**Kick-off: solar robotic pool skimmer**

Our client, a consumer pool-care brand, wants a skimmer that floats on a private pool, drives itself about and gathers what lies on the surface. Their customers are tired of the hand net and won't accept a cable in the water. We build it under contract, 20,000 a year. It sells in the middle of the market, so cost counts in every choice, but leaks and returns would cost the client more.

What it must do:
- Work in pools up to 20 m long, at 8 m/min or more on still water, and turn away from walls by itself.
- Live on sunlight, and run 6 hours with no sun at all.
- Also charge from the client's existing wall charger: 18 V, 1 A, barrel plug 5.5 x 2.1 mm.
- Hold at least 5 litres of debris, up to 1.5 kg when wet, and keep anything over 0.5 mm. The catch must not drift out when the machine stops.
- Be emptied without tools. Whatever clogs must come off with one screwdriver at most, and without opening the dry part.
- Start and stop with one button, and show its charge at a glance.

Limits:
- No more than 550 x 550 mm in plan and 200 mm high.
- No more than 4.5 kg empty. One hand lifts it out, wet and full.
- IPX7.
- Chlorinated or salt water, full summer sun, and winters in an unheated shed down to -20 °C.

The maker is a plastics moulder with its own assembly hall. Its largest press takes a part about 550 mm square. Assembly is by hand with ordinary screwdrivers and simple spanners, by people trained in a day, so nothing may depend on skilled adjustment. Every unit gets a leak test before packing.

Please come back with a layout, the loads behind it and an honest list of what still needs testing.

**Design reasoning**

### What the pool asks for
Lifted full, the machine weighs (4 + 1.5) x 9.81 = 54 N. With half as much again for a jerk, the handhold takes 80 N. IPX7 means a metre of water, 10 kPa, on every seal. Six hours without sun at a budget of 4 W needs 24 Wh.

Thrust is small. At 8 m/min (0.13 m/s), hulls and basket show the water about 0.025 m². With a drag coefficient near 0.6 that is about 0.13 N. Seal friction and jammed twigs will size the drives.

### Let the boat bring the water to the basket
A pump could draw the surface over a weir. To match a 187 mm opening, 20 mm deep, at 0.13 m/s, it must move 0.5 l/s. Against 100 mm of head at 25 % efficiency that costs 2 W, half the budget, and leaves clog it. So I use two narrow hulls with a 187 mm tunnel between them, and the debris flows into a basket there.

The hulls average 66 mm wide and 358 mm long below water. At 84 mm of draught they displace 2 x 66 x 358 x 84 mm = 4.0 litres, which carries 4 kg. A wide deck spans both and gives the sun its area. It holds 28 cells of 77.4 x 32.9 mm, 0.071 m², or about 14 W at 20 %.

### Wheels above the water, not propellers below it
Propellers push better, but their seals stay submerged and hair winds round them. Two paddle wheels outboard of the hulls have their shafts 20 mm above the calm waterline. Their centres are 383 mm apart, so a difference in speed steers and no rudder is needed.

Each wheel is 80 mm across and 41.5 mm wide, and dips 20 mm. At 170 rpm the wetted blade moves at 0.53 m/s. One fully dipped blade slips at 0.40 m/s and gives 0.5 x 1000 x 1.2 x 0.00083 x 0.16 = 0.08 N, so the pair gives 0.16 N. That margin over drag is thin. The motors can go to 210 rpm if needed.

A third wheel lies across the tunnel at the bows and dips 10 mm. At 100 rpm its blades move at about 0.22 m/s, faster than the boat, so they sweep leaves aft.

### One worm drive, used three times
Inside, the hull is 66 mm wide. Bearings and seal take 33 mm of shaft and a motor 30 mm, so an in-line gearbox has no room. A worm lets the motor lie along the hull, and the closed drive is 35 mm deep.

- **Gearing:** a two-start brass worm turns a 40-tooth acetal wheel, 20 to 1. The 15 degree lead angle lets a hand turn the wheels backwards to free a twig. Efficiency is about 0.67, if greased.
- **Paddles:** the blades need 0.08 N x 30 mm = 0.0024 N m, and the seal perhaps 0.02. The drive gives 0.0045 x 20 x 0.67 = 0.06 N m continuously and 0.20 at the driver's current limit.
- **Collector:** the same seal and a lighter blade load, with the same drive.
- **Bearings and teeth:** 0.20 N m is 5 N at a paddle's tip, which with the gear's push puts under 30 N on the front 686 bearing. On the gear it is 0.20 / 0.0166 = 12 N, about 6 MPa in the tooth. The worm's small bearing takes that as thrust, so the motor takes none.

The case is glass-filled PBT and seats on the inside of the hull with an O-ring. A ring nut outside draws it up. The collector's hole can't be drilled square because the other hull stands in the way, so it is drilled 35 degrees aslant through the tunnel's mouth.

### A basket that keeps its catch
The tray measures about 165 x 355 mm inside and averages 97 mm deep, so it holds about 5.7 litres to the rim. Polyester mesh, 150 micron in the floor and 300 in the walls, is moulded into PP. The tray runs on two rails under the tunnel roof. Pressing a latch 5.5 mm, through a finger well in the deck, frees it astern.

A top-hung flap would bar floating leaves, so the flap is a weir hinged at the floor. Foam floats it shut, with its edge 7 mm above the water, and the flow lays it back under the surface.

### Keeping the dry room dry
Welding deck to body would be cheap, but would end any repair. Instead, a silicone gasket is squeezed from 6 to 4.6 mm, some 55 mm above the waterline. At an estimated 0.9 N/mm over 1.66 m, eighteen screws carry about 83 N each on average.

Rain runs off the deck through scuppers and the hand slot into a wet bay outside the seal. The laminate has 0.9 mm of room all round. A 417 mm deck cooling by 40 °C closes in by about 0.75 mm a side.

### Materials and moulds
At 20,000 a year every plastic piece is moulded. Body, deck and bumper are ASA for the sun, with walls of 2 to 4 mm and 1 degree of general draft. Wheels, tray and flap are PP, which stands chlorine. Shafts, exposed screws and the latch spring are 316 steel. A spring of 304 may pit in salt water, and the latch alone keeps a full tray from falling out of the lifted machine. The spring can be replaced from outside. Slides in the body mould form the window recesses, socket bay and paddle seats.

Motors, bearings, seals, laminate, battery pack and charge socket are bought.

### Power and leads
Three 18650 cells give 10.8 x 2.55 = 27.5 Wh. They lie in the left hull, opposite the collector's drive, to trim the boat. Ribs hold the pack sideways and endways, and a strap 4 mm thick holds it down. In a hard fall on the deck, at 100 g, the pack's 150 N bends the strap to 150 x 70 / 8 / (4 x 9.5) = 35 MPa at worst. At 2 mm it would be at least 150 x 70 / 16 / 9.5 = 69 MPa, more than ASA stands, and a loose lithium pack can catch fire. The 100 g is an estimate, to be checked by a drop test.

The wheels take about (2 x 0.022 x 17.8 + 0.02 x 10.5) / 0.67 / 0.5 = 3 W, which leaves about 1 W for the boards. With all three jammed, 3 x 0.8 A stays under the 3 A fuse. Leads run up each hull and through a clip to keyed sockets. The deck's leads have loops, so it can stand beside the open body. No lead crosses a moving joint.

### Building and clearing it
Drives are built and greased on the bench. Windows, probe, vent, sensors, battery and socket go into the body, then the drives and main board. Gasket, bumper and deck follow, screwed from below, and the leak test. Wheels, rails and tray go on last, outside the sealed room.

The owner slides out the tray and unsnaps the collecting wheel by hand. Each paddle wheel comes off downward after one screw.

### Check against the brief
- **Size:** met, 455 x 489 x 173 mm of 550 x 550 x 200.
- **Mass:** met, 4.0 kg of 4.5.
- **One-hand lift:** the slot is 146 mm wide; 80 N to be tested.
- **Capacity:** missed: about 5.7 litres to the rim, but only about 4 of them lie below the flap's edge, so a full tray must be carried with its mouth up. The flap must be 1 litre / (165 x 355 mm) = 17 mm taller, by a strip of thin film, with a larger float to lift it. In PP the 24 mm above the water would weigh 161 x 24 x 1.2 mm x 0.9 g/cm³ = 4.2 g, at nearly twice the height of a float that lifts 2 g, and the flow could hardly lay back a float large enough for that. Whether the flap still floats shut and the flow still lays it back is to be tested. 1.5 kg on the rails is to be tested.
- **Debris over 0.5 mm:** missed at the flap's hinge, though both meshes hold it. Under the shut flap a sill on the tray's floor leaves 0.34 mm, or 0.34 + 0.15 = 0.49 mm with the hinge's play; a plain floor would leave over 1 mm and might let grit back out. Moulding tolerance or a slight warp can use up the last 0.01 mm, so the hinge's play must be cut, and this gap is to be measured on moulded pieces. The slits beside the hinge are 0.4 mm, but 0.8 mm on one side if the flap shifts over, and may still let grit out. Each must come under 0.25 mm, so that both together stay under 0.5. How close the hinge's ends can stand without binding is to be tested, also that finer grit doesn't jam the flap on the sill.
- **Catch kept at rest:** expected in still water; waves to be tested.
- **Speed:** to be tested. I estimate a little under 9 m/min at 170 rpm, a thin margin. At 8 m/min a 20 m length takes 2.5 minutes; how well such a pool is covered is to be tested.
- **Six hours without sun:** 27.5 / 4 = 6.9 h on paper; the 4 W is to be tested. A pack worn below 24 / 27.5 = 87 % falls short, so its life must be worked out.
- **Living on sunlight:** two hours at the full 14 W cover a 24 Wh run; cloudy weeks to be tested.
- **Turning from walls:** infrared sensors look out under water, where their range is short. To be tested, once the stopping distance that it must cover is worked out.
- **Charger, button, charge lights:** met as drawn, with a 5.5 x 2.1 mm jack on an 18 V, 1 A input, one button and three lights. The charging circuit is to be tested.
- **Emptying and clearing:** met; tray and collecting wheel need no tool, the paddle wheels one screwdriver, all outside the seal.
- **IPX7, salt, sun and frost:** to be tested. A metre of water loads the deck over the dry room with 0.12 m² x 10 kPa = 1.2 kN; its strength and sag must be worked out first. The PP must be a UV-stabilised, cold-tough grade.
- **Press:** met; the largest moulding is under 490 mm, of 550.
- **Hand tools:** missed in part. Worms, worm wheels, front bearings, shaft seals and pins need a small hand press; may the hall use one with fixed stops? The screws in the motor's face have cross-recessed cheese heads, 4.5 mm wide to enter the case's slots, because socket heads would need a hex key.
- **Cost:** not costed; parts, moulds and labour must be priced before release.

One weak spot, which stays open:
- A new battery means about twenty screws and another leak test. Can the client's service do that? If not, the pack needs its own sealed hatch.

The model that follows still has the old flap, float and hinge. All three must be changed before release.

design.py (build123d, millimetres) builds the pieces and their assembly, and ends with product, the parts list, where each made piece names the folder of its shop programs. Its other words: bodies: what moves as one, the first standing still; joins: how the copies of a body hold; joints: a tree, each at 0 in the pose drawn; after: joints that move first; holds_by: the pair that keeps a setting, or hand, or load; stops: copies that meet at the end of a range; couples: gears, screws, belts and cables; springs: their two ends; cables: drawn only; order: each copy with the way it comes from, and how far; show: about six seconds of the product at work; comes_out: pulls right out; limbs: a latch, tab or flap that bends as part of its piece; carries: the load of its use; yearly: how many are made in a year; spec: the ratings, loads, sizes and flows of such a product; drives: what moves each axis; tools: tool points with their payload; balances: it walks, flies, swims or balances. Part 1 of 3:

FILE: design.py
"""Solar pool skimmer: a floating catamaran with two paddle wheels, a collecting wheel and a filter tray."""

import functools
import math

from build123d import *


WALL = 3.0  # body and deck
THIN = 2.0  # skirt, bumper and small mouldings
DRAFT, PIN_DRAFT = 1.0, 0.6
LEAN = math.tan(math.radians(DRAFT))
UP, DOWN, FORE, AFT = (0, 0, 1), (0, 0, -1), (0, -1, 0), (0, 1, 0)
PILOT = {2.2: 1.75, 2.9: 2.3, 3.5: 2.8}  # for screws that form their own thread
CLEAR = {2.2: 2.7, 2.9: 3.2, 3.5: 3.8}

# Outlines in plan: half width, bow, stern, fullness of the bow corners, fullness of the stern corners
PANEL_PLAN = (190.5, -199.5, 217.5, 4.9, 3.65)
CREST_PLAN = (196, -206, 223, 4.9, 3.6)
SEAM_PLAN = (222, -240.5, 244, 3.7, 3.5)
PLAN_TAPER = 0.06  # narrower toward the stern
PLAN_POINTS = 80

# Lines in side view: (y, z, blend radius)
CREST_LINE = ((-300, 174.5, 0), (10, 170.5, 9000), (300, 168.5, 0))
SEAM_LINE = ((-300, 156, 0), (-222, 141.5, 110), (-168, 119, 130), (-30, 112.5, 1200), (105, 116.5, 450), (300, 156.5, 0))
SKIRT_LINE = ((-300, 140, 0), (-211, 128, 50), (-152, 79, 65), (140, 89, 130), (212, 127, 60), (300, 138, 0))

# Deck; corners are (x, y, radius) of the right half
BAND = ((0.07, 4.6), (0.27, 6.8), (0.5, 6.8), (0.75, 4.2), (1, 0))  # share of the way from crest to seam, bulge
PANEL_TOP, PANEL_THICK, PANEL_GAP = 166, 2, 0.4
PANEL_SLACK = 0.5  # more gap, for the deck to shrink into in frost
PANEL_SEAT = PANEL_TOP - PANEL_THICK
DECK_UNDER = PANEL_SEAT - WALL
CELL_PITCH, CELL_COUNT, CELL_FRONT = (79, 34.5), (4, 7), -99
CELL_GAP, CELL_BORDER, FILM_STEP = 1.6, 8, 0.2  # the film steps up over the backing board, and again over each cell
LEAD_HOLE_D, LEAD_HOLE_AT = 10, (0, 10)
DECK_RIBS_X, DECK_RIBS_Y, DECK_RIB = (-110, 110), (-12, 75), (1.5, 7)  # places, then thickness and depth
BEAD_TOP, BEAD_WIDE = 167.5, 3.5  # the raised border of pad and finger well
PAD_TOP, PAD_CORNERS = 165.8, ((91, -201, 0), (57, -112, 32))
PAD_UNDER = PAD_TOP - WALL
HANDLE_CORNERS = ((73, -200.5, 3), (57, -168, 18))
HANDLE_FOOT = 150  # open below: rain falls through, and fingers curl under its front wall
SCUPPER = (78, 91.5, -198.5, -193.5)  # x and y of the slots that drain pad and laminate at their lowest edge
POCKET_CORNERS = ((20, 173, 17), (26, 215, 4))
POCKET_BORDER = ((24.5, 167.5, 22), (31.5, 214, 11), (52, 217, 0), (52, 219, 0))
POCKET_FOOT = 121  # the pocket is the finger well over the tray latch

# Button and lights
BUTTON_Y, BUTTON_D = -135, 22
BUTTON_FOOT_D, BUTTON_SQUEEZE, PLUNGER_GAP = 28.4, 1, 0.2
LIGHT_X, LIGHT_PITCH, LIGHT_SIZE = 27, 6.5, (9.5, 2.4)
LIGHT_FLANGE = (1, 1.2)  # wide, thick
STATUS_LIGHT = (-LIGHT_X, BUTTON_Y)
CHARGE_LIGHTS = [(LIGHT_X, BUTTON_Y + k * LIGHT_PITCH) for k in (-1, 0, 1)]

# Bumper, set out from the deck's seam
BUMPER_TOP_OUT, BUMPER_FOOT_OUT = 0.5, 0.9
CREASE_OUT, CREASE_DROP = 2.3, 7
CREASE_LAND = 1.8  # takes the gates
BUMPER_IN, BUMPER_FOOT_IN, BUMPER_FLANGE = 1.6, 1.1, 4.8

# Hulls
TUNNEL_HALF, ROOF = 93.5, 122
KEEL_OUT, KEEL_RISE = 156.5, 3
SIDE_X, KNUCKLE = 165, 108
BOW_LINE = ((-171, 0), (-210, 58), (-232.5, 136))  # (y, z) on the centre line
BOW_AXIS_Y = 490  # the bow is swung about this point
HULL_EDGE = 6
ARCH_TOP, ARCH_R, ARCH_END = 121.5, 12, 179
WINDOW_X, WINDOW_Y, WINDOW_Z = 131, -192.5, 58
WINDOW_SIZE, WINDOW_CORNER, DISH_ANGLE, DISH_BLEND = (12.5, 8.5), 2.2, 20, 2.5
WINDOW_DEEP, WINDOW_FLANGE, PANE_THICK = 3.8, (21, 15, 1.2), 1.6
DRAIN_X, DRAINS_Y, DRAIN_SIZE = 205, (-105, 85), (3, 24)
CORNER_DRAIN_AT, CORNER_DRAIN_TURN = (198.2, -183), -35  # inside the skirt, under each bow corner
CORNER_DRAIN_SIZE, CORNER_DRAIN_RISE = (2.6, 14), 2.5
BAY_END, BAY_DRAINS = -161, ((-45, -217), (0, -217), (45, -217))  # the wet bay under the handle
FLOOR_DRAINS, FLOOR_DRAIN_SIZE = ((-45, 165), (45, 165)), (20, 4)  # behind the bridge
STERN_KEEL_Y, STERN_RAKE, BRIDGE_END = 154, 18.5, 160  # the sterns trim it 1 degree down by the bow
VENT_AT, VENT_D = (0, 10), 6
SOCKET_X, SOCKET_Y, SOCKET_Z = 130, 180, 112  # the charge socket
SOCKET_BAY, SOCKET_WELL_D, COLLAR_LONG, CAP_SEAL = 12, 16, 6.5, 4.5
SOCKET_RING = (8, 1)  # O-ring 8 x 1 under the socket's flange
CAP_ANCHOR, CAP_FOLD, CAP_STRAP = 21, 14, (7, 1.2)  # the cap's screw and its strap

# The joint of body and deck
APRON_TOP, APRON_GAP, LEDGE = 135, 0.1, 136
TONGUE_TOP, TONGUE = 140, 2.2
GASKET_GAP, GASKET_WEB = 4.6, 6  # 30 Shore A: a squeeze of 1.4 takes about 0.9 N a mm
GASKET_HALF, GASKET_MOUTH = 2.7, 2.1  # half widths; each slot opens out to its mouth
GASKET_DEEP, GASKET_LEAD_IN, NOSE_LAND = 2.8, 1.8, 1.1
WELL_TOP, WELL_D, BOSS_D, GUSSET = 149, 7.6, 7, 1.8
CUP_HIGH, CUP_PLAY = 5, 0.35  # cups on four wells centre the deck before its wall meets the gasket
# Each body screw stands outside the gasket: its place, and the step from there to the seal
APRON_SCREWS = {(s * x, y): (s * dx, dy) for x, y, dx, dy in (*((SIDE_X + 11, y, -11, 0) for y in (-182, -120, -56, 56, 150)),
                                                              (128, 208, 0, -10), (70, BRIDGE_END + 9, 0, -9.6)) for s in (-1, 1)}
BAY_SCREWS = {(s * x, y): (s * dx, dy) for x, y, dx, dy in ((82, -213, 12, 0), (72, BAY_END - 10, 0, 10)) for s in (-1, 1)}
BODY_SCREWS = BAY_SCREWS | APRON_SCREWS
CUPS = [(x, y) for x, y in APRON_SCREWS if y in (-120, 56)]

# Boards, battery and probe
BOARD_THICK, BOARD_CORNER = 1.6, 2
MAIN_BOARD_AT, MAIN_BOARD_Z, MAIN_BOARD_SIZE = (0, -62), 132, (130, 84)
MAIN_HOLES = [(x * (MAIN_BOARD_SIZE[0] / 2 - 5), y * (MAIN_BOARD_SIZE[1] / 2 - 5)) for x in (-1, 1) for y in (-1, 1)]
MAIN_SCREWS = [(MAIN_BOARD_AT[0] + x, MAIN_BOARD_AT[1] + y) for x, y in MAIN_HOLES]
KEY_BOARD_TOP, KEY_BOARD_SIZE, KEY_HIGH = 158, (84, 34), 2.5
KEY_HOLES = [(x * 18.5, y * 12) for y in (-1, 1) for x in (-1, 1)]
KEY_SCREWS = [(x, BUTTON_Y + y) for x, y in KEY_HOLES]
SHROUD_THICK, SHROUD_FOOT, LENS_X, LENS_D = 1.8, 2, 2.63, 3.3
SENSOR_BOARD_Z, SENSOR_BOARD_SIZE = WINDOW_Z - BOARD_THICK - 2, (36, 26)
SENSOR_BOARD_Y = WINDOW_Y + WINDOW_DEEP + WINDOW_FLANGE[2] + SHROUD_THICK + 0.3 + SENSOR_BOARD_SIZE[1] / 2
SENSOR_HOLES, SENSOR_REST = [(-11, -6), (11, -6)], (0, 10)
SENSOR_SCREWS = [(s * WINDOW_X + x, SENSOR_BOARD_Y + y) for s in (-1, 1) for x, y in SENSOR_HOLES]
SENSOR_POSTS = [(s * WINDOW_X + SENSOR_REST[0], SENSOR_BOARD_Y + SENSOR_REST[1]) for s in (-1, 1)]
BATTERY_AT = (-127, -105, 28)  # clear of the bilge; forward on the left, it trims the boat against the collector's drive
CELL_D, BATTERY_LONG = 18.8, 69  # 18650 cells in their sleeve
BATTERY_TOP = BATTERY_AT[2] + CELL_D * (1 + math.sin(math.radians(60)))
BATTERY_PLAY, BATTERY_PAD_SIZE, PAD_SQUEEZE = 0.5, (12, 56, 5), 1.6
CRADLE_HIGH, CRADLE_RIB, CRADLE_BLEND = 12, 1.4, 1.5
SADDLE_Y, SADDLE_LONG, BILGE_GAP = 22, 32, 10  # ribs from both hull walls hold the pack sideways
STOP_X, STOP_LONG = 12, 14  # two ribs run under it, beside the strap, and rise to a stop at each end
STRAP_WIDE, STRAP_THICK, STRAP_SCREW, STRAP_SEAT = 16, 4, 44, 20  # thick enough to hold the pack in a hard fall on the deck
STRAP_SCREWS = [(BATTERY_AT[0], BATTERY_AT[1] + s * STRAP_SCREW) for s in (-1, 1)]
PROBE_AT, PROBE_TIP = (127, -90), 4
PROBE_D, PROBE_LONG = 4, 20
CLIP_X, CLIP_BASE, CLIP_ARM = 83.5, (16, 28, 1.5), (10, 26, 1.2)  # a flat cable clip on each side of the main board
LEAD_D, KEY_LEAD_D = 1.2, 0.8

# Wheels; afloat, the water stands 84 above the keels at the paddles and 87 at the collecting wheel
PADDLE_Y, PADDLE_Z = 0, 104
PADDLE_R, PADDLE_WIDE, PADDLE_BLADES = 40, 41.5, 8
PADDLE_CORNER, BLADE_HEEL = 9, 1.8
BLADE_THICK, BLADE_INNER, PADDLE_DISC_D = 2.5, 15, 58
PADDLE_SEAT_X, WHEEL_WELL_HALF = 165.6, 48
BLADE_STEP = 360 / PADDLE_BLADES
COLLECTOR_Y, COLLECTOR_Z = -172, 103.5
COLLECTOR_R, COLLECTOR_HALF = 26.5, 88.5
COLLECTOR_POSE = 36
COLLECTOR_SEAT_X = TUNNEL_HALF + (ROOF - COLLECTOR_Z) * LEAN
HOOD_R = COLLECTOR_R + 2.5
HUB_D, HUB_END = 17, 27.5
HUB_FACE_X = COLLECTOR_SEAT_X + WALL - HUB_END
IDLER_FACE_X, IDLER_BACK_X = -75, -TUNNEL_HALF + 0.2
JOURNAL_D, JOURNAL_LONG, JOURNAL_SEAT = 3, 16, 9.5  # the steel pin that runs in the idler
HUB_GAP, IDLER_GAP = 0.4, 1.2  # the collecting wheel's end float
SPINE, KEY_R, KEY_THICK, KEY_BARB = 8, 4.55, 2.4, 0.5  # its spine and its snap key
END_COLLAR_R, END_COLLAR_LONG = 4.5, 2

# Worm drive, in its own frame (z out along the shaft from the inside of the hull wall, the motor toward -x)
MODULE, PRESSURE_ANGLE, BACKLASH, CENTRE_SLACK = 0.8, 20, 0.2, 0.1  # normal module; the mesh bears 0.3 of error in its centres
WHEEL_TEETH, WORM_STARTS, HELIX = 40, 2, 15  # both right-handed; at this lead angle a hand on a wheel turns the motor
GEAR_RATIO, GEAR_FACE, GEAR_Z = WHEEL_TEETH // WORM_STARTS, 6, -19
WHEEL_PITCH_D = MODULE * WHEEL_TEETH / math.cos(math.radians(HELIX))
WHEEL_LEAD = math.pi * WHEEL_PITCH_D / math.tan(math.radians(HELIX))
WORM_PITCH_D = MODULE * WORM_STARTS / math.sin(math.radians(HELIX))
WORM_PITCH = math.pi * WHEEL_PITCH_D / WHEEL_TEETH
WORM_LEAD = WORM_STARTS * WORM_PITCH
WORM_Y = -(WHEEL_PITCH_D + WORM_PITCH_D) / 2 - CENTRE_SLACK
WORM_D, WORM_ROOT_D = WORM_PITCH_D + 2 * MODULE, WORM_PITCH_D - 2.5 * MODULE
WORM_GROOVE = WORM_PITCH / 2 - 2.5 * MODULE * math.tan(math.radians(PRESSURE_ANGLE))
WORM_START, WORM_THREAD, WORM_CHAMFER = -18, 9, 0.3
WORM_RELIEF, WORM_RELIEF_D = 7.8, 4.1
WORM_NECK_D, WORM_TIP_D = 4, 2.99
WORM_BORE, WORM_BORE_DEEP = 2.28, 9  # pressed on the motor's shaft
MOTOR_FACE, MOTOR_LONG, MOTOR_FLOAT = -21, 30, 0.6  # the worm's bearing takes the thrust both ways, and the motor floats
MOTOR_D, MOTOR_BOSS_D, MOTOR_BOSS_LONG = 24.4, 6.5, 2.5  # a 2430 brushless can
MOTOR_SHAFT_D, MOTOR_SHAFT_LONG, OUTLET_Y = 2.3, 10.5, 7
MOTOR_HOLES, KEY_HEAD = (-8.5, 8.5), (4.5, 1.8)  # two M2.5 heads in its face key it against turning
MOTOR_PAD_SIZE, MOTOR_PAD_SQUEEZE = (22, 10, 3), 1
TIP_BEARING, TIP_BEARING_X = (3, 7, 3), 11.8  # 683
WORM_CLIP, CLIP_GROOVE = (1.9, 4.5, 0.5), 0.55  # DIN 6799: groove, outside, thickness
CLIP_START = TIP_BEARING_X + TIP_BEARING[2]
WORM_END = CLIP_START + CLIP_GROOVE + 1.1
BEARING, FRONT_BEARING_Z, BACK_BEARING_Z = (6, 13, 5), -9.1, -32.5  # 686, sealed
END_PLAY = 0.25  # behind the back bearing
SEAL, SEAL_Z = (6, 16, 5), -2.6  # lip seal 6 x 16 x 5
FACE_RING, FACE_GROOVE = (35, 2), (2.7, 1.55)  # O-ring 35 x 2; its groove, wide and deep
SHAFT_D, SHAFT_END, SHAFT_CHAMFER, SEAL_LEAD_IN = 5.99, 17, 0.4, 0.8
COLLAR_D, COLLAR_FLAT, COLLAR_STEP = 7.5, 3.15, -15.5  # carries the worm wheel
HUB_START, HUB_FLOOR = 8.2, SHAFT_END + 1.6
SHAFT_FLAT, FLAT_START = 2.4, HUB_START - 0.3
CROSS_Z, HUB_SEAT, HUB_BORE, TAP_DRILL = 13.3, 5.4, 6.4, 2.5  # an M3 screw draws each hub on the flat, from the side
CENTRE_D = 2.4  # the lathe's centre
CASE_R, CASE_END = 20, MOTOR_FACE - MOTOR_LONG - 5
CASE_RIM = GEAR_Z - MOTOR_D / 2 - MOTOR_PAD_SIZE[2] + MOTOR_PAD_SQUEEZE
CASE_FLOOR, MOTOR_FLOOR = -3.2, -6.5
LID_SCREWS = [(17.5, 17.5), (-17.5, 17.5), (-50, WORM_Y - 17.3), (-50, WORM_Y + 17.3), (4, WORM_Y - 9.3)]
NOSE_D, NOSE_PITCH, NOSE_THREAD, NOSE_TOP = 22, 1, 2.7, 7  # M22 x 1 through the wall, for the plate; threads cut after moulding
NOSE_STOCK, NOSE_CHAMFER, NOSE_BORE = 0.2, 0.7, 16.8
SEAT_D, SEAT_SLANT = 23, 35  # the collector's seat is drilled aslant, past the other bow; its oval pilots and clocks the case
OVAL_HIGH, OVAL_PLAY = 1.2, 0.12
PLATE_R, PLATE_THICK, PLATE_CHAMFER = 19, NOSE_TOP - WALL, 0.4
SPANNER_HOLES, SPANNER_R, SPANNER_D, SPANNER_DEEP = 8, 15.3, 4, 2.6

# Rails, under the tunnel roof
RAIL_Y, RAIL_LONG, RAIL_TOP = 17, 282, 117
RAIL_LEDGE_X, RAIL_WEB_X, RAIL_BACK_X, RAIL_FLANGE_X, TAB_THICK = 85.9, 90.4, 93.2, 82.5, 2.4
MOUTH_LONG, MOUTH_DROP, MOUTH_CHAMFER, BAFFLE_FOOT = 40, 18, 8, 84  # each end opens out, and a baffle bars the way under it
RAIL_SCREW_X, RAIL_SCREW_PITCH, TAB_HALF = 78, 112, 10
RAIL_STATIONS = [k * RAIL_SCREW_PITCH for k in (-1, 0, 1)]
RAIL_SCREWS = [(s * RAIL_SCREW_X, RAIL_Y + y) for s in (-1, 1) for y in RAIL_STATIONS]
IDLER_SCREWS = [(-RAIL_SCREW_X, COLLECTOR_Y + y) for y in (32, 41)]

# The rails' end plates, beside the lip
RAIL_FOOT = 62

# The lip of the filter tray
LIP_HALF, LIP_Y, LIP_NOSE, LIP_Z = 90.5, -169, -178, 56

# The rest of the tray, its flap and its latch
TRAY_WALL, TRAY_HALF, TRAY_RIM_HALF, TRAY_STOP_HALF = 2.2, 85, 89.6, 92.2
TRAY_MOUTH, TRAY_END = -143, 230
TRAY_TOP, TRAY_TRAVEL = 119, 430
SLOPE_START, SLOPE_END = (-124, 48.5), (136, 3)  # the floor falls aft; the basket holds 5.75 litres
TRAY_FLOOR = ((-190, LIP_Z - 0.5, 0), (-166, LIP_Z + 0.3, 14), (-139, 63.5, 10), (*SLOPE_START, 20), (*SLOPE_END, 60), (260, SLOPE_END[1], 0))
MESH_THICK, MESH_LAP, MESH_BAR = 0.5, 5.5, 8  # the cloth still laps by 3 in the mould, which is larger by the shrinkage
FLOOR_BARS, SIDE_BARS, FLOOR_RIB = (93, 171), (-37, 43, 123), 3
GRIP_FRONT, GRIP_Y, GRIP_FOOT = 184, 243, 105  # the grip bridges the tray's end and carries the latch
GRIP_SCREWS = [(s * 87.3, 214) for s in (-1, 1)]
# The flap is a weir: it is hinged at the floor, floats up shut at rest, and the flow lays it down under the surface
FLAP_Y, FLAP_Z, FLAP_LEAN, FLAP_OPEN = -126, 59, 3, 80
FLAP_HALF, FLAP_LONG, FLAP_THICK, FLAP_R = 80.7, 34, 1.2, 2.6
FLOAT_SIZE, FLOAT_Z, FLOAT_GRIP, FLOAT_WALL = (104, 5, 4), 21, 0.3, 1
JAMB_X, JAMB_TOP, FLAP_PLAY, FLAP_NOTCH = 77.5, 90, 0.4, 5
PIN_D, PIN_LONG, PIN_SEAT, KNUCKLE_END = 2, 16, 9.5, JAMB_X - FLAP_PLAY  # the flap's pivots
LATCH_HALF, LATCH_Y, LATCH_PLAY, LATCH_RAMP = 15, (191.3, 211.3), 0.2, 25
LATCH_TOP, LATCH_FLOOR, LATCH_TRAVEL = 125.5, 88, 5.5
POST_Y, POST_D, POST_TOP = sum(LATCH_Y) / 2, 6, 116  # the latch rises against a washer on this post
LATCH_WASHER = (3.2, 9, 0.8)
SPRING_WIRE, SPRING_D, SPRING_COILS, SPRING_FREE = 0.7, 9, 12, 35
SPRING_FITTED = POST_TOP - THIN - LATCH_FLOOR


# ---------------------------------------------------------------- sketches and drafted features
def at(x, y, z, way=(0, 0, 1), x_dir=None):
    return Plane((x, y, z), z_dir=way, x_dir=x_dir).location


def outline(corners):
    """A face through corners (x, y, radius)."""
    face = Face(Wire.make_polygon([c[:2] for c in corners]))
    face = face if face.normal_at().Z > 0 else Face(Wire.make_polygon([c[:2] for c in reversed(corners)]))
    for x, y, radius in corners:
        if radius:
            face = face.fillet_2d(radius, [face.vertices().sort_by_distance((x, y, 0))[0]])
    return face if face.normal_at().Z > 0 else -face


def symmetric(corners):
    """A face whose right half is given."""
    return outline([*corners, *((-x, y, r) for x, y, r in reversed(corners))])


def oblong(x0, x1, y0, y1, radius=0):
    return outline([(x0, y0, radius), (x1, y0, radius), (x1, y1, radius), (x0, y1, radius)])


def centred(wide, long, radius=0):
    return oblong(-wide / 2, wide / 2, -long / 2, long / 2, radius)


def grown(face, by, kind=Kind.ARC):
    face = Face(face.outer_wire().offset_2d(by, kind)) if by else face
    return face if face.normal_at().Z > 0 else -face


def drafted(face, z0, z1, angle=DRAFT):
    """The face at z0, drawn to z1 and narrowing by the angle on the way."""
    way = Vector(0, 0, abs(z1 - z0))
    solid = Solid.extrude_taper(face, way, angle) if angle else Solid.extrude(face, way)
    return (solid if z1 > z0 else solid.mirror(Plane.XY)).translate((0, 0, z0))


def flared(face, z0, z1, angle=DRAFT):
    """The face at z0, drawn to z1 and widening by the angle on the way."""
    return drafted(grown(face, abs(z1 - z0) * math.tan(math.radians(angle)), Kind.INTERSECTION), z1, z0, angle)


def pins(points, root, tip, d, angle=DRAFT):
    """Bosses or cored holes along z, d across at the tip and wider at the root."""
    high, way = abs(tip - root), math.copysign(1, tip - root)
    planes = [Plane((x, y, root), z_dir=(0, 0, way)) for x, y in points]
    if not angle:
        return [Solid.make_cylinder(d / 2, high, p) for p in planes]
    return [Solid.make_cone(d / 2 + high * math.tan(math.radians(angle)), d / 2, high, p) for p in planes]


def pilots(points, mouth, floor, screw):
    """Cored holes for screws that form their own thread; they start 1 outside their mouth."""
    tip = PILOT[screw] - 2 * abs(floor - mouth) * math.tan(math.radians(PIN_DRAFT))
    return pins(points, mouth + math.copysign(1, mouth - floor), floor, tip, PIN_DRAFT)


def along_x(face, x0, x1):
    """A face drawn in (y, z), run from x0 to x1."""
    return Solid.extrude(face.moved(Plane.YZ.offset(x0).location), (x1 - x0, 0, 0))


def along_y(face, y0, y1):
    """A face drawn in (x, z), run from y0 to y1."""
    return Solid.extrude(face.moved(Plane.XZ.offset(-y0).location), (0, y1 - y0, 0))


def both_sides(solid):
    return [solid, solid.mirror(Plane.YZ)]


def eased(solid, radius, end):
    """The solid with the edge of its top (1) or bottom (-1) face rounded."""
    return solid.fillet(radius, solid.faces().sort_by(Axis.Z)[-1 if end > 0 else 0].edges())


# ---------------------------------------------------------------- the flowing skins
@functools.cache
def side_view(line):
    """The area under a side-view line."""
    return outline([*line, (line[-1][0], -100, 0), (line[0][0], -100, 0)])


@functools.cache
def spans(line):
    edges = [e for e in side_view(line).edges() if e.center().Y > 50]
    return [(*sorted((e @ 0, e @ 1), key=lambda p: p.X), (e.arc_center, e.radius) if e.geom_type == GeomType.CIRCLE else None) for e in edges]


def height(line, y):
    """The height of a side-view line at y."""
    a, b, arc = next(span for span in spans(line) if span[0].X <= y <= span[1].X)
    if not arc:
        return a.Y + (b.Y - a.Y) * (y - a.X) / (b.X - a.X)
    centre, radius = arc
    return centre.Y + math.copysign(math.sqrt(radius ** 2 - (y - centre.X) ** 2), a.Y - centre.Y)


def seam_z(y):
    return height(SEAM_LINE, y)


def skirt_z(y):
    return height(SKIRT_LINE, y)


def apron_z(y):
    """The top of the body's apron: under the bumper's flange, and level at the ends."""
    return min(seam_z(y) - THIN - APRON_GAP, APRON_TOP)


@functools.cache
def plan_points(plan):
    """Points round an outline in plan, each with the way out."""
    half, bow, stern, *fullness = plan
    points = []
    for k in range(PLAN_POINTS):
        u, v = -math.sin(2 * math.pi * k / PLAN_POINTS), math.cos(2 * math.pi * k / PLAN_POINTS)
        n = fullness[v > 0]
        reach = (abs(u) ** n + abs(v) ** n) ** (-1 / n)
        points.append(Vector(half * reach * u * (1 - PLAN_TAPER * reach * v), (bow + stern) / 2 + (stern - bow) / 2 * reach * v))
    return [(p, (points[(k + 1) % PLAN_POINTS] - points[k - 1]).cross(Vector(0, 0, 1)).normalized()) for k, p in enumerate(points)]


def ring(plan, out, z):
    """Points round an outline, set out from it; z is a height or a function of y."""
    flat = [p + way * out for p, way in plan_points(plan)]
    return [Vector(p.X, p.Y, z(p.Y) if callable(z) else z) for p in flat]


def loop(points):
    return Wire([Edge.make_spline(points, periodic=True, parameters=list(range(len(points) + 1)))])


def skinned(runs, caps=()):
    """A solid whose faces are lofted through each run of rings, shut by flat faces on the caps."""
    faces = [f for run in runs for f in Shell.make_loft([loop(r) for r in run], ruled=len(run) == 2).faces()]
    return Solid(Shell(faces + [Face(loop(r)) for r in caps])).fix()


def below(line, lift=0, most=200):
    """All that lies under a side-view line, lifted, and under a level."""
    return along_x(side_view(line), -300, 300).translate((0, 0, lift)) & drafted(oblong(-310, 310, -310, 310), -90, most, 0)


def below_apron(depth):
    return below(SEAM_LINE, -THIN - APRON_GAP - depth, APRON_TOP - depth)


def below_skirt(lift=0):
    """All that lies under the body's skirt; a lip of the skirt runs on round both ends."""
    return below(SKIRT_LINE, lift, APRON_TOP - WALL - 1.5 + lift)


def band_rings(depth=0):
    """The deck's band from crest to seam, at a depth under its skin."""
    crest, seam = ring(CREST_PLAN, 0, lambda y: height(CREST_LINE, y)), ring(SEAM_PLAN, 0, seam_z)
    ways = [way for _, way in plan_points(SEAM_PLAN)]
    rings = [crest] + [[a + (b - a) * share + way * bulge for a, b, way in zip(crest, seam, ways)] for share, bulge in BAND]
    if not depth:
        return rings
    inner = [[p - Vector(0, 0, depth) for p in crest]]
    for before, here, after in zip(rings, rings[1:], rings[2:]):
        inner.append([p - (c - a).cross(Vector(0, 0, 1).cross(way)).normalized() * depth for a, p, c, way in zip(before, here, after, ways)])
    return inner + [ring(SEAM_PLAN, -1.1 * depth, seam_z)]


@functools.cache
def deck_room(depth):
    """The room under the deck, up to that depth from its skin."""
    band, seat, floor = band_rings(depth), ring(PANEL_PLAN, PANEL_GAP + depth, PANEL_SEAT - depth), ring(SEAM_PLAN, -1.1 * depth, 60)
    return skinned([[seat, band[0]], band, [band[-1], floor]], [seat, floor])


def bow_y(z):
    """Where the bow lies on the centre line at height z."""
    arc = Edge.make_three_point_arc(*BOW_LINE)
    return arc.arc_center.X - math.sqrt(arc.radius ** 2 - (z - arc.arc_center.Y) ** 2)


def stern_y(z):
    return STERN_KEEL_Y + z * math.tan(math.radians(STERN_RAKE))


def bow(depth):
    """All that lies aft of the bow, to a depth under its skin."""
    arc = Edge.make_three_point_arc(*BOW_LINE)
    centre, radius = arc.arc_center, arc.radius - depth
    line = Edge.make_three_point_arc(*[(centre.X - math.sqrt(radius ** 2 - (z - centre.Y) ** 2), z) for z in (-10, 60, 150)])
    side = Face(Wire([line, *Wire.make_polygon([line @ 1, (BOW_AXIS_Y, 150), (BOW_AXIS_Y, -10), line @ 0], close=False).edges()]))
    swing = Axis((0, BOW_AXIS_Y, 0), (0, 0, 1))
    return Solid.revolve(side.moved(Plane.YZ.location).rotate(swing, -45), 90, swing)


@functools.cache
def hulls(depth, top):
    """Both hulls and the bridge between them as one solid, to a depth under the skin."""
    inner = lambda z: TUNNEL_HALF + depth + (ROOF - z) * LEAN
    section = symmetric([(inner(ROOF + depth), ROOF + depth, 2 + depth), (inner(depth - 0.36), depth - 0.36, 7 - depth),
                         (KEEL_OUT - depth * 0.93, KEEL_RISE + depth, 11 - depth),
                         (SIDE_X - depth, KNUCKLE, 150), (SIDE_X - depth + (top - KNUCKLE) * LEAN * 0.7, top, 0)])
    aft = depth / math.cos(math.radians(STERN_RAKE))
    with BuildPart() as boat:
        add(along_y(section, -260, 260))
        add(bow(depth), mode=Mode.INTERSECT)
        add(along_x(outline([(stern_y(-10) - aft, -10, 0), (300, -10, 0), (300, 150, 0), (stern_y(150) - aft, 150, 0)]), -200, 200), mode=Mode.SUBTRACT)
        add(drafted(oblong(-inner(0), inner(0), BRIDGE_END - ROOF * LEAN - depth, 300), 0, 150)
            & drafted(oblong(-200, 200, 0, 280), 60, 160, 0), mode=Mode.SUBTRACT)
        ends = boat.faces().filter_by(GeomType.TORUS) + boat.faces().filter_by(lambda f: 0.3 < -f.normal_at().Z < 0.6 and f.normal_at().Y > 0.8)
        fillet([e for f in ends for e in f.edges() if e.bounding_box().min.Z < top - 0.01], HULL_EDGE - depth)
    return boat.part


@functools.cache
def seal_line(out, bay=True):
    """The joint between body and deck in plan, set out from its middle. It runs behind the wet bay, or straight past it."""
    nose, tail, side, notch, bridge = bow_y(LEDGE) + 1.6, stern_y(LEDGE) - 0.9, SIDE_X, TUNNEL_HALF + 0.6, BRIDGE_END - 0.6
    on_bow = lambda x: (x, BOW_AXIS_Y - math.sqrt((BOW_AXIS_Y - nose) ** 2 - x ** 2))
    bow_arc = lambda x0, x1: Edge.make_three_point_arc(on_bow(x0), on_bow((x0 + x1) / 2), on_bow(x1))
    round_both = lambda right: Wire.make_polygon(right + [(-x, y) for x, y in reversed(right)], close=False).edges()
    bows = [bow_arc(-side, -notch), *round_both([on_bow(notch), (notch, BAY_END)]), bow_arc(notch, side)] if bay else [bow_arc(-side, side)]
    face = Face(Wire([*bows, *round_both([on_bow(side), (side, tail), (notch, tail), (notch, bridge)])]))
    inner, outer = (face.vertices().filter_by(lambda v: (abs(v.X) > side - 1) == outboard) for outboard in (False, True))
    face = face.fillet_2d(4.5, inner)
    return grown(face.fillet_2d(7, [face.vertices().sort_by_distance(v)[0] for v in outer]), out)


def seal_prism(out, z0, z1, angle):
    """The seal's outline at z0, drawn to z1 and widening by the angle on the way."""
    prism = drafted(seal_line(out), z0, z1, 0)
    return prism.draft(prism.faces().filter_by(Axis.Z, reverse=True), Plane.XY.offset(z0), angle if z1 < z0 else -angle)


def drive_place(seat_x, y, z, facing):
    """A drive's frame: z along its shaft and out of the hull, y up, the origin on the inside of the wall."""
    return Plane((seat_x - facing * WALL, y, z), x_dir=(0, facing, 0), z_dir=(facing, 0, 0)).location


WINDOW_PLACES = [at(s * WINDOW_X, WINDOW_Y, WINDOW_Z, FORE, (1, 0, 0)) for s in (-1, 1)]
SOCKET_PLACE = at(SOCKET_X, SOCKET_Y, SOCKET_Z, AFT, (1, 0, 0))
DRIVE_PLACES = [drive_place(-PADDLE_SEAT_X, PADDLE_Y, PADDLE_Z, -1), drive_place(PADDLE_SEAT_X, PADDLE_Y, PADDLE_Z, 1),
                drive_place(COLLECTOR_SEAT_X, COLLECTOR_Y, COLLECTOR_Z, -1)]
SLANT_PLACE = DRIVE_PLACES[2] * Rot(Y=SEAT_SLANT)  # z runs out through the tunnel's mouth


def paddle_seat_x(z):
    return PADDLE_SEAT_X + (z - PADDLE_Z) * LEAN


def paddle_bay(depth, top):
    """The flat bay in each hull's side that a paddle drive sits in."""
    return both_sides(drafted(oblong(140, paddle_seat_x(top) - depth, PADDLE_Y - 30 + depth, PADDLE_Y + 30 - depth), top, 76 + depth))


def wheel_well(top):
    """The gap in apron and skirt for each paddle wheel."""
    return both_sides(drafted(oblong(paddle_seat_x(60), 310, PADDLE_Y - WHEEL_WELL_HALF, PADDLE_Y + WHEEL_WELL_HALF), 60, top))


def hood(depth):
    """The room over the collecting wheel."""
    wheel = Solid.make_cylinder(HOOD_R + depth, 220, Plane((-110, COLLECTOR_Y, COLLECTOR_Z), z_dir=(1, 0, 0), x_dir=(0, 0, -1)))
    half = TUNNEL_HALF + (ROOF - 115) * LEAN + depth
    return wheel & drafted(oblong(-half, half, -240, -130), 115, 145)


def skirt(out):
    """The body's outer edge as an upright prism with draft, in lengths."""
    marks = (0, 7, 12, 17, 23, 28, 33, 40, 47, 52, 57, 63, 68, 73, PLAN_POINTS)
    points = [ring(SEAM_PLAN, out - inset, z) * 2 for inset, z in ((1.0, 60), (2.3, 140))]
    length = lambda p, a, b: Edge.make_spline(p[a:b + 1], [(p[k + 1] - p[k - 1]) / 2 for k in (a, b)], parameters=list(range(a, b + 1)), scale=False)
    return Solid.make_loft([Wire([length(p, a, b) for a, b in zip(marks, marks[1:])]) for p in points], ruled=True)


def dish(depth):
    """The dished recess round a bow window, to a depth in its wall, and the window's hole."""
    pane = centred(*WINDOW_SIZE, WINDOW_CORNER)
    return eased(flared(grown(pane, 2.5 + depth), -depth, 16, DISH_ANGLE), 1.8, -1).fuse(drafted(pane, -WINDOW_DEEP - 1.2, 1, 0))


def cap_boss():
    return pins([(0, CAP_ANCHOR)], -1, COLLAR_LONG, 6.4)[0]


def socket_bay():
    """A bay in the stern, with a collar for the cap, a seat for the socket's O-ring and a boss for the cap's strap."""
    centre, (bore, cord) = [(0, 0)], SOCKET_RING
    collar = pins(centre, -1, COLLAR_LONG, SOCKET_WELL_D + 3.6)[0] - pins(centre, COLLAR_LONG + 1, 0, SOCKET_WELL_D, 0.7)
    holes = pins(centre, 1, -WALL - 1.2, bore + 0.2, 0) + pins(centre, 1, -0.75 * cord, bore + 2.7 * cord, 0) + pilots([(0, CAP_ANCHOR)], COLLAR_LONG, 0, 2.9)
    return flared(oblong(-SOCKET_BAY, SOCKET_BAY, -SOCKET_BAY, CAP_ANCHOR + 5.5, 2), 0, 25).cut(collar, cap_boss()).fuse(*holes)


def oval(long_in=0, wide_in=0):
    """A drive's hole in the inside of the hull wall, set in from its edge."""
    return Face(Wire([Edge.make_ellipse(SEAT_D / 2 / math.cos(math.radians(SEAT_SLANT)) - long_in, SEAT_D / 2 - wide_in)]))


def paddle_seats():
    return [drafted(oval(), -1, WALL + 2, 0).moved(place) for place in DRIVE_PLACES[:2]]


def gusset(screw):
    """The rib from a body screw to the seal's wall, in plan."""
    (x, y), (dx, dy) = screw, BODY_SCREWS[screw]
    return centred(abs(dx) or GUSSET, abs(dy) or GUSSET).translate((x + dx / 2, y + dy / 2, 0))


def corner_drains(depth):
    """The drain slots inside the skirt, to a depth in their wall."""
    wide, long = CORNER_DRAIN_SIZE
    face = centred(wide + 2 * depth, long + 2 * depth, 1 + depth).rotate(Axis.Z, CORNER_DRAIN_TURN).translate((*CORNER_DRAIN_AT, 0))
    return both_sides(flared(face, 88, APRON_TOP, 0.55))


def well_mouth(x, y):
    return ROOF if (x, y) in BAY_SCREWS else apron_z(y) - WALL


def screw_wells(points, depth):
    """The wells that the body screws go up, to a depth in their wall."""
    return [pins([(x, y)], well_mouth(x, y) - 4, WELL_TOP - WALL + depth, WELL_D + 2 * depth, 0.7)[0] for x, y in points]


# ---------------------------------------------------------------- body, deck and bumper
def apron_shelf():
    """The shelf round the hulls, with its skirt and its screw wells."""
    over, well = below_apron(WALL / 2), WELL_D + 2 * THIN
    with BuildPart() as apron:
        add(skirt(0))
        add(below_apron(0), mode=Mode.INTERSECT)
        add([skirt(-THIN) & below_apron(WALL), below_skirt()], mode=Mode.SUBTRACT)
        add([(wall & over & skirt(-THIN / 2)) - below_skirt(CORNER_DRAIN_RISE) for wall in corner_drains(GUSSET)])
        # wells, each tied to the seal's wall: by a gusset over the apron, or by two under it where the apron is high
        high = [screw for screw in APRON_SCREWS if apron_z(screw[1]) > LEDGE - WALL]
        wells = pins([screw for screw in APRON_SCREWS if screw not in CUPS], 100, WELL_TOP, well, 0.7) + pins(CUPS, 100, WELL_TOP + CUP_HIGH, well, 0.7)
        ribs = [flared(gusset(screw), LEDGE - 0.2, 100, 0.55) for screw in APRON_SCREWS if screw not in high]
        add([solid - over for solid in wells + ribs])
        for x, y in high:
            under = APRON_TOP - WALL
            knee = outline([(stern_y(under) - 1.5, under + 1, 0), (y + 6, under + 1, 0), (y + 6, under - 1, 0), (stern_y(under - 7) - 1.5, under - 7, 0)])
            add([along_x(knee, x - 9, x + 9) & drafted(centred(GUSSET, 50).translate((x + s * 5, y, 0)), under + 1, under - 8) for s in (-1, 1)])
        cup = BOSS_D / 2 + CUP_PLAY
        funnel = turned([(0, 0), (cup, 0), (cup + 0.05, CUP_HIGH - 2), (cup + 1.15, CUP_HIGH), (0, CUP_HIGH)])
        add([funnel.translate((x, y, WELL_TOP)) for x, y in CUPS], mode=Mode.SUBTRACT)
        # posts under the bumper's flange at bow and stern
        posts = [ring(SEAM_PLAN, -3.9, 0)[(end + k) % PLAN_POINTS] for end in (0, PLAN_POINTS // 2) for k in (-6, -2, 2, 6)]
        add([pins([(p.X, p.Y)], APRON_TOP - 1.8, seam_z(p.Y) - THIN - 0.35, 2.6)[0] for p in posts])
        # openings for the hulls, the paddle wheels, the finger well, and drain slots
        openings = [drafted(seal_line(-1.2, False), 60, 140, 0), drafted(grown(symmetric(POCKET_CORNERS), 3), 110, 140, 0),
                    *both_sides(drafted(oblong(150, 310, PADDLE_Y - WHEEL_WELL_HALF, PADDLE_Y + WHEEL_WELL_HALF), 60, LEDGE)), *corner_drains(0)]
        openings += [drafted(centred(*DRAIN_SIZE, 1.4), 100, APRON_TOP, 0).translate((s * DRAIN_X, y, 0)) for s in (-1, 1) for y in DRAINS_Y]
        add(openings + floor_drains(FLOOR_DRAINS) + screw_wells(APRON_SCREWS, 0) + pins(APRON_SCREWS, WELL_TOP - 4, WELL_TOP + 1, CLEAR[3.5], 0), mode=Mode.SUBTRACT)
    return apron.part


def floor_drains(points):
    return [drafted(centred(*FLOOR_DRAIN_SIZE, 1.9), ROOF - 2, APRON_TOP, 0).translate((x, y, 0)) for x, y in points]


def battery_cradle():
    """The ribs that hold the pack sideways and stop it fore and aft; the bilge runs through between them."""
    (x, y, z), long = BATTERY_AT, BATTERY_LONG + 2 * BATTERY_PLAY
    saddles = [centred(SADDLE_LONG, CRADLE_RIB).translate((x + s * (BILGE_GAP + SADDLE_LONG) / 2, y + k * SADDLE_Y, 0)) for s in (-1, 1) for k in (-1, 1)]
    stops = [centred(CRADLE_RIB, long + 2 * STOP_LONG).translate((x + s * STOP_X, y, 0)) for s in (-1, 1)]
    nest = eased(flared(centred(2 * (CELL_D + BATTERY_PLAY), long).translate((x, y, 0)), z, z + CRADLE_HIGH + 1), CRADLE_BLEND, -1)
    return [flared(rib, z + CRADLE_HIGH, 0, 0.55) - nest for rib in saddles + stops]


def moulded_body():
    """The body before its vent and the collector's seat are drilled."""
    over = below_apron(WALL / 2)
    tunnel = drafted(oblong(-100, 100, -240, BRIDGE_END - 1), 60, ROOF + WALL / 2, 0)
    inside = hulls(WALL, LEDGE + 1) - hood(WALL)
    with BuildPart() as room:
        add([inside, *paddle_bay(WALL, LEDGE + 1)])
        # the wall round the wet bay
        add(flared(oblong(-TUNNEL_HALF - 2.4, TUNNEL_HALF + 2.4, -260, BAY_END + 1.8, 6.3), LEDGE + 2, ROOF - 3, 0.7), mode=Mode.SUBTRACT)
        add(seal_prism(-TONGUE / 2 - 0.05, LEDGE, WELL_TOP, DRAFT))
        # seats behind the bow windows and the charge socket
        behind = flared(oblong(-160, 160, -230, WINDOW_Y + WINDOW_DEEP - 0.3), WINDOW_Z + 18, 20, PIN_DRAFT)
        add([flared(symmetric([(11.4, -38, 0), (10.6, 8.2, 6)]), -WINDOW_DEEP - 1, 20, DISH_ANGLE).moved(place) & behind
             for place in WINDOW_PLACES], mode=Mode.SUBTRACT)
        reach = SOCKET_BAY + WALL
        add(flared(oblong(SOCKET_X - reach, SOCKET_X + reach, SOCKET_Y - WALL + 0.15, 220, 3), SOCKET_Z + reach, 70, PIN_DRAFT), mode=Mode.SUBTRACT)
    with BuildPart() as body:
        add(hulls(0, APRON_TOP - 1))
        add([dish(0).moved(place) for place in WINDOW_PLACES], mode=Mode.SUBTRACT)
        fillet([e for bow_face in body.faces().filter_by(GeomType.TORUS) for rim in bow_face.inner_wires() for e in rim.edges()], DISH_BLEND)
        add(paddle_bay(0, APRON_TOP - 1))
        add(inside & drafted(oblong(-TUNNEL_HALF + 0.8, TUNNEL_HALF - 0.8, -260, BAY_END - 1.4, 3.1), ROOF, 140, 0), mode=Mode.SUBTRACT)
        # the wall that rises to the gasket
        rising = seal_prism(TONGUE / 2, TONGUE_TOP, 100, 0.7)
        add(rising.cut(over - drafted(oblong(-97, 97, -223, BAY_END + 4), ROOF, 140, 0), tunnel, *wheel_well(LEDGE)))
        # the arch that sweeps from each bow to the skirt
        arch = outline([(SIDE_X - 4, 108, 0), (SIDE_X - 0.6, 108, 0), (SIDE_X - 0.2, ARCH_TOP, ARCH_R), (ARCH_END, ARCH_TOP, 0),
                        (ARCH_END + 0.3, APRON_TOP - WALL / 2, 0), (SIDE_X - 4, APRON_TOP - WALL / 2, 0)])
        behind = pins([(0, BOW_AXIS_Y)], 100, 140, 2 * (BOW_AXIS_Y - bow_y(ARCH_TOP) - 3.6))
        add(both_sides((along_y(arch, -230, -190) & bow(0.6) & over) - behind))
        # in the wet bay: the hood's crown, and screw wells, the front ones with a gusset
        add(hood(WALL) & drafted(oblong(-TUNNEL_HALF, TUNNEL_HALF, -240, BAY_END), APRON_TOP - 3, 140, 0))
        add(pins(BAY_SCREWS, ROOF + 1, WELL_TOP, WELL_D + 2 * THIN, 0.7)
            + [flared(gusset(screw), LEDGE - 0.2, ROOF + 1, 0.55) for screw, (across, _) in BAY_SCREWS.items() if across])
        add([room.part, hood(0)], mode=Mode.SUBTRACT)
        add(screw_wells(BAY_SCREWS, 0) + pins(BAY_SCREWS, WELL_TOP - 4, WELL_TOP + 1, CLEAR[3.5], 0) + floor_drains(BAY_DRAINS), mode=Mode.SUBTRACT)
        # blind bosses for rails and idler; bosses for the main board and the port cap
        add(pins(RAIL_SCREWS + IDLER_SCREWS, ROOF + 1, ROOF + 10.5, 6) + pins(MAIN_SCREWS, ROOF + 1, MAIN_BOARD_Z, 6) + [cap_boss().moved(SOCKET_PLACE)])
        add(pilots(RAIL_SCREWS + IDLER_SCREWS, ROOF, ROOF + 8.5, 2.9) + pilots(MAIN_SCREWS, MAIN_BOARD_Z, ROOF + WALL, 2.9), mode=Mode.SUBTRACT)
        # in the hulls: webbed bosses and rests for the sensor boards, bosses for the battery strap, the probe's thimble, the battery's cradle
        shelf = SENSOR_BOARD_Z - SHROUD_FOOT
        fittings = pins(SENSOR_SCREWS, 0, shelf, 4.6, 0.6) + pins(SENSOR_POSTS, 0, SENSOR_BOARD_Z, 3.4, 0.6)
        fittings += [flared(oblong(px - 0.7, px + 0.7, py - 16, py), shelf - 3, 20, 0.55) for px, py in SENSOR_SCREWS]
        fittings += pins(STRAP_SCREWS, 0, STRAP_SEAT, 6) + pins([PROBE_AT], 0, 22, PROBE_D + 3.2) + battery_cradle()
        add([solid & hulls(WALL / 2, LEDGE) for solid in fittings])
        add(pilots(SENSOR_SCREWS, shelf, shelf - 9, 2.2) + pilots(STRAP_SCREWS, STRAP_SEAT, 6.5, 2.9)
            + pins([PROBE_AT], 23, PROBE_TIP, PROBE_D + 0.1, PIN_DRAFT), mode=Mode.SUBTRACT)
        add([socket_bay().moved(SOCKET_PLACE), *paddle_seats()], mode=Mode.SUBTRACT)
        add(apron_shelf())
    return body.part


def make_body():
    with BuildPart() as body:
        add(moulded_body())
        add(pins([VENT_AT], ROOF - 1, ROOF + WALL + 1, VENT_D, 0), mode=Mode.SUBTRACT)
        add(pins([(0, 0)], SEAT_D, -SEAT_D / 2, SEAT_D, 0)[0].moved(SLANT_PLACE), mode=Mode.SUBTRACT)
    return body.part


def handle(depth, top, foot):
    """The hand slot behind the front rim, to a depth in its wall."""
    return drafted(grown(symmetric(HANDLE_CORNERS), depth + (top - PAD_TOP) * math.tan(math.radians(3))), top, foot, 3)


def scuppers(depth):
    return both_sides(flared(grown(oblong(*SCUPPER, 2), depth), DECK_UNDER - 2, BEAD_TOP + 1))


def pocket(depth, top, foot):
    """The finger well at the stern, to a depth in its wall."""
    return drafted(grown(symmetric(POCKET_CORNERS), depth + (top - BEAD_TOP) * math.tan(math.radians(2))), top, foot, 2)


def light_face(out):
    return centred(LIGHT_SIZE[0] + 2 * out, LIGHT_SIZE[1] + 2 * out, 0.8 + out)


def seal_band(half0, half1, z0, z1):
    """A ring along the seal, of one half width at z0 and another at z1."""
    angle = math.degrees(math.atan((half1 - half0) / abs(z1 - z0)))
    return seal_prism(half0, z0, z1, angle) - seal_prism(-half0, z0, z1, -angle)

def make_deck():
    outer, inner = band_rings(), band_rings(WALL)
    seat, lip = ring(PANEL_PLAN, PANEL_GAP, PANEL_SEAT), ring(PANEL_PLAN, PANEL_GAP + 0.2, PANEL_TOP + 0.2)
    under = ring(PANEL_PLAN, PANEL_GAP + WALL, DECK_UNDER)
    slope = [Vector(((a + b) / 2).X, ((a + b) / 2).Y, b.Z - 0.2 * (b.Z - a.Z)) for a, b in zip(lip, outer[0])]
    with BuildPart() as pad:
        add(eased(drafted(symmetric(PAD_CORNERS), DECK_UNDER + 1, BEAD_TOP, 3), 1.2, 1))
        add(drafted(grown(symmetric([(93, -206, 0), PAD_CORNERS[1]]), -BEAD_WIDE + 1), BEAD_TOP + 1, PAD_TOP, 35), mode=Mode.SUBTRACT)
    with BuildPart() as border:
        add(drafted(symmetric(POCKET_BORDER), DECK_UNDER + 1, BEAD_TOP, 0))
        add(pocket(0, 175, 150), mode=Mode.SUBTRACT)
        fillet(border.faces().sort_by(Axis.Z)[-1].edges().filter_by(lambda e: e.center().Y < 216.9 and abs(e.center().X) < 50), 1.5)
    with BuildPart() as slot:
        add(handle(WALL, PAD_TOP - 0.5, HANDLE_FOOT))
        add(handle(0, 180, 140), mode=Mode.SUBTRACT)
        fillet(slot.faces().sort_by(Axis.Z)[0].edges(), 1.2)
    with BuildPart() as underside:
        # the wall that comes down on the gasket with a tapered nose, the screw bosses with their gussets, and ribs under the laminate's seat
        foot, half = TONGUE_TOP + GASKET_GAP, TONGUE / 2 - 0.05
        add(seal_band(NOSE_LAND / 2, half, foot, foot + 1.5))
        add(seal_band(half, half + 0.35, foot + 1.5, 180))
        add(pins(BODY_SCREWS, 180, WELL_TOP, BOSS_D)
            + [flared(gusset(screw), WELL_TOP + 0.5 + CUP_HIGH * (screw in CUPS), 180, 0.55) for screw in BODY_SCREWS])
        add(pilots(BODY_SCREWS, WELL_TOP, 172, 3.5), mode=Mode.SUBTRACT)  # cored up to the wall
        thick, deep = DECK_RIB
        ribs = [oblong(x - thick / 2, x + thick / 2, CELL_FRONT, BRIDGE_END - 10) for x in DECK_RIBS_X]
        ribs += [oblong(10 - SIDE_X, SIDE_X - 10, y - thick / 2, y + thick / 2) for y in DECK_RIBS_Y]
        add([drafted(rib, DECK_UNDER + 1, DECK_UNDER - deep) for rib in ribs])
        add(deck_room(WALL / 2), mode=Mode.INTERSECT)
    with BuildPart() as deck:
        add(skinned([[seat, lip], [lip, slope, outer[0], outer[1]], outer[1:], [outer[-1], inner[-1]], inner, [inner[0], under]], [seat, under]))
        add([pad.part, border.part, slot.part, pocket(THIN, PANEL_SEAT - 0.5, POCKET_FOOT)])
        # the pad is cored out for button, lights and their board
        add([handle(0, 180, HANDLE_FOOT + 5), pocket(0, 180, 110), *scuppers(0),
             drafted(oblong(-46, 46, BUTTON_Y - 22, BUTTON_Y + 17, 10), DECK_UNDER - 1, PAD_UNDER, 20)], mode=Mode.SUBTRACT)
        add(drafted(oblong(-38, 38, POCKET_CORNERS[1][1] + THIN + 0.3, CREST_PLAN[2] - 0.5, 2), DECK_UNDER - 1, BEAD_TOP - WALL), mode=Mode.SUBTRACT)  # cores the rim behind the well
        add(pins(KEY_SCREWS, PAD_UNDER + 1, KEY_BOARD_TOP, 4.6))
        # a collar backs the button's foot against the water
        key, rim = [(0, BUTTON_Y)], KEY_BOARD_TOP + 0.6
        add(pins(key, PAD_UNDER + 1, rim, BUTTON_FOOT_D + 3.4)[0] - pins(key, rim - 1, PAD_UNDER + 2, BUTTON_FOOT_D))
        lights = [drafted(light_face(0.05).translate((x, y, 0)), PAD_UNDER - 1, BEAD_TOP, 0) for x, y in (STATUS_LIGHT, *CHARGE_LIGHTS)]
        holes = pins([(0, BUTTON_Y)], PAD_UNDER - 1, BEAD_TOP, BUTTON_D, 0) + pins([LEAD_HOLE_AT], DECK_UNDER - 1, PANEL_SEAT + 1, LEAD_HOLE_D, 0)
        add(lights + holes + pilots(KEY_SCREWS, KEY_BOARD_TOP, PAD_UNDER + 0.8, 2.2), mode=Mode.SUBTRACT)
        add(underside.part)
    return deck.part


def bumper_rings():
    """The bumper's section, corner by corner: top, crease, foot, foot inside, under the flange, the flange's edge."""
    down = lambda drop: lambda y: seam_z(y) - drop
    section = [(BUMPER_TOP_OUT, seam_z), (CREASE_OUT, down(CREASE_DROP)), (CREASE_OUT, down(CREASE_DROP + CREASE_LAND)), (BUMPER_FOOT_OUT, skirt_z),
               (-BUMPER_FOOT_IN, skirt_z), (-BUMPER_IN, down(THIN)), (-BUMPER_FLANGE + 0.1, down(THIN)), (-BUMPER_FLANGE, seam_z)]
    return [ring(SEAM_PLAN, out, z) for out, z in section]


def make_bumper():
    rings = bumper_rings()
    with BuildPart() as bumper:
        add(skinned([[a, b] for a, b in zip(rings, rings[1:] + rings[:1])]))
    return bumper.part


def make_laminate():
    with BuildPart() as laminate:
        extrude(Face(loop(ring(PANEL_PLAN, -PANEL_SLACK, PANEL_SEAT))), PANEL_THICK, dir=(0, 0, 1))
        for corners in ([(93.2, -207, 0), PAD_CORNERS[1]], [*POCKET_BORDER[:3], (52, 225, 0)]):
            extrude(grown(symmetric(corners), PANEL_GAP + PANEL_SLACK).moved(Pos(Z=DECK_UNDER)), 8, dir=(0, 0, 1), mode=Mode.SUBTRACT)
        # the backing board and the cells show through the film
        (wide, long), (across, along), side = CELL_PITCH, CELL_COUNT, CELL_PITCH[0] * CELL_COUNT[0] / 2 + CELL_BORDER
        add(drafted(oblong(-side, side, CELL_FRONT - CELL_BORDER, CELL_FRONT + along * long + CELL_BORDER), PANEL_TOP, PANEL_TOP + FILM_STEP, 45))
        cell = drafted(centred(wide - CELL_GAP, long - CELL_GAP), PANEL_TOP + FILM_STEP, PANEL_TOP + 2 * FILM_STEP, 45)
        add([cell.translate(((i + 0.5 - across / 2) * wide, CELL_FRONT + (k + 0.5) * long, 0)) for i in range(across) for k in range(along)])
        # the potted outlet of its leads
        add(pins([LEAD_HOLE_AT], PANEL_SEAT, DECK_UNDER - 3, LEAD_HOLE_D - 0.6, 0))
    return laminate.part


def make_gasket():
    middle, slot, high = TONGUE_TOP + GASKET_GAP / 2, TONGUE / 2 - 0.02, GASKET_WEB / 2 + GASKET_DEEP
    band = lambda half: seal_line(half) - seal_line(-half)
    with BuildPart() as gasket:
        extrude(band(GASKET_HALF).moved(Pos(Z=middle)), high, dir=(0, 0, 1), both=True)
        for way in (-1, 1):
            extrude(band(slot).moved(Pos(Z=middle + way * GASKET_WEB / 2)), GASKET_DEEP + 1, dir=(0, 0, way), mode=Mode.SUBTRACT)
            add(seal_band(slot - 0.05, GASKET_MOUTH, middle + way * (high - GASKET_LEAD_IN), middle + way * (high + 0.05)), mode=Mode.SUBTRACT)
    return gasket.part


# ---------------------------------------------------------------- the worm drive
WALL_LEAN = Rot(X=DRAFT)  # the hull walls that the drives sit on lean by their draft


def turned(points):
    """A solid of revolution about z through points (radius, z)."""
    return Solid.revolve(Face(Wire.make_polygon([(r, 0, z) for r, z in points])), 360, Axis.Z)


def disc(r, at=(0, 0)):
    return Face(Wire.make_circle(r, Plane((*at, 0))))


def case_rooms(out, top=CASE_RIM):
    """The rooms for wheel, motor and worm, set out from their walls."""
    side = MOTOR_D / 2 + 0.4 + out
    motor = oblong(CASE_END - out, -10 + out, WORM_Y - side, WORM_Y + side, 2 + out)
    worm = oblong(-16, WORM_END + 0.5 + out, WORM_Y - WORM_D / 2 - 0.6 - out, -6, 2 + out)
    return [flared(disc(CASE_R + out), CASE_FLOOR + out * 2, top), *(flared(face, MOTOR_FLOOR + out, top) for face in (motor, worm))]


def saddle_slot(d, x0, x1, aside=0):
    """A seat along the worm's axis that opens toward the lid."""
    mouth, y = d / 2 + 12 * LEAN, WORM_Y + aside
    seat = Solid.make_cylinder(d / 2, x1 - x0, Plane((x0, y, GEAR_Z), z_dir=(1, 0, 0), x_dir=(0, 0, -1)))
    corners = ((-d / 2, GEAR_Z), (d / 2, GEAR_Z), (mouth, GEAR_Z - 12), (-mouth, GEAR_Z - 12))
    return seat.fuse(along_x(outline([(y + dy, z, 0) for dy, z in corners]), x0, x1))


def lead_notch():
    return drafted(centred(6, 3.2).translate((CASE_END - 1.5, WORM_Y + OUTLET_Y, 0)), CASE_RIM - 1, GEAR_Z + 4)


def lead_in(r, z, way):
    """The chamfer at the mouth of a bore that opens up (1) or down (-1)."""
    return turned([(r - 0.1, z - way * 0.5), (r + 0.4, z), (r - 0.1, z)])
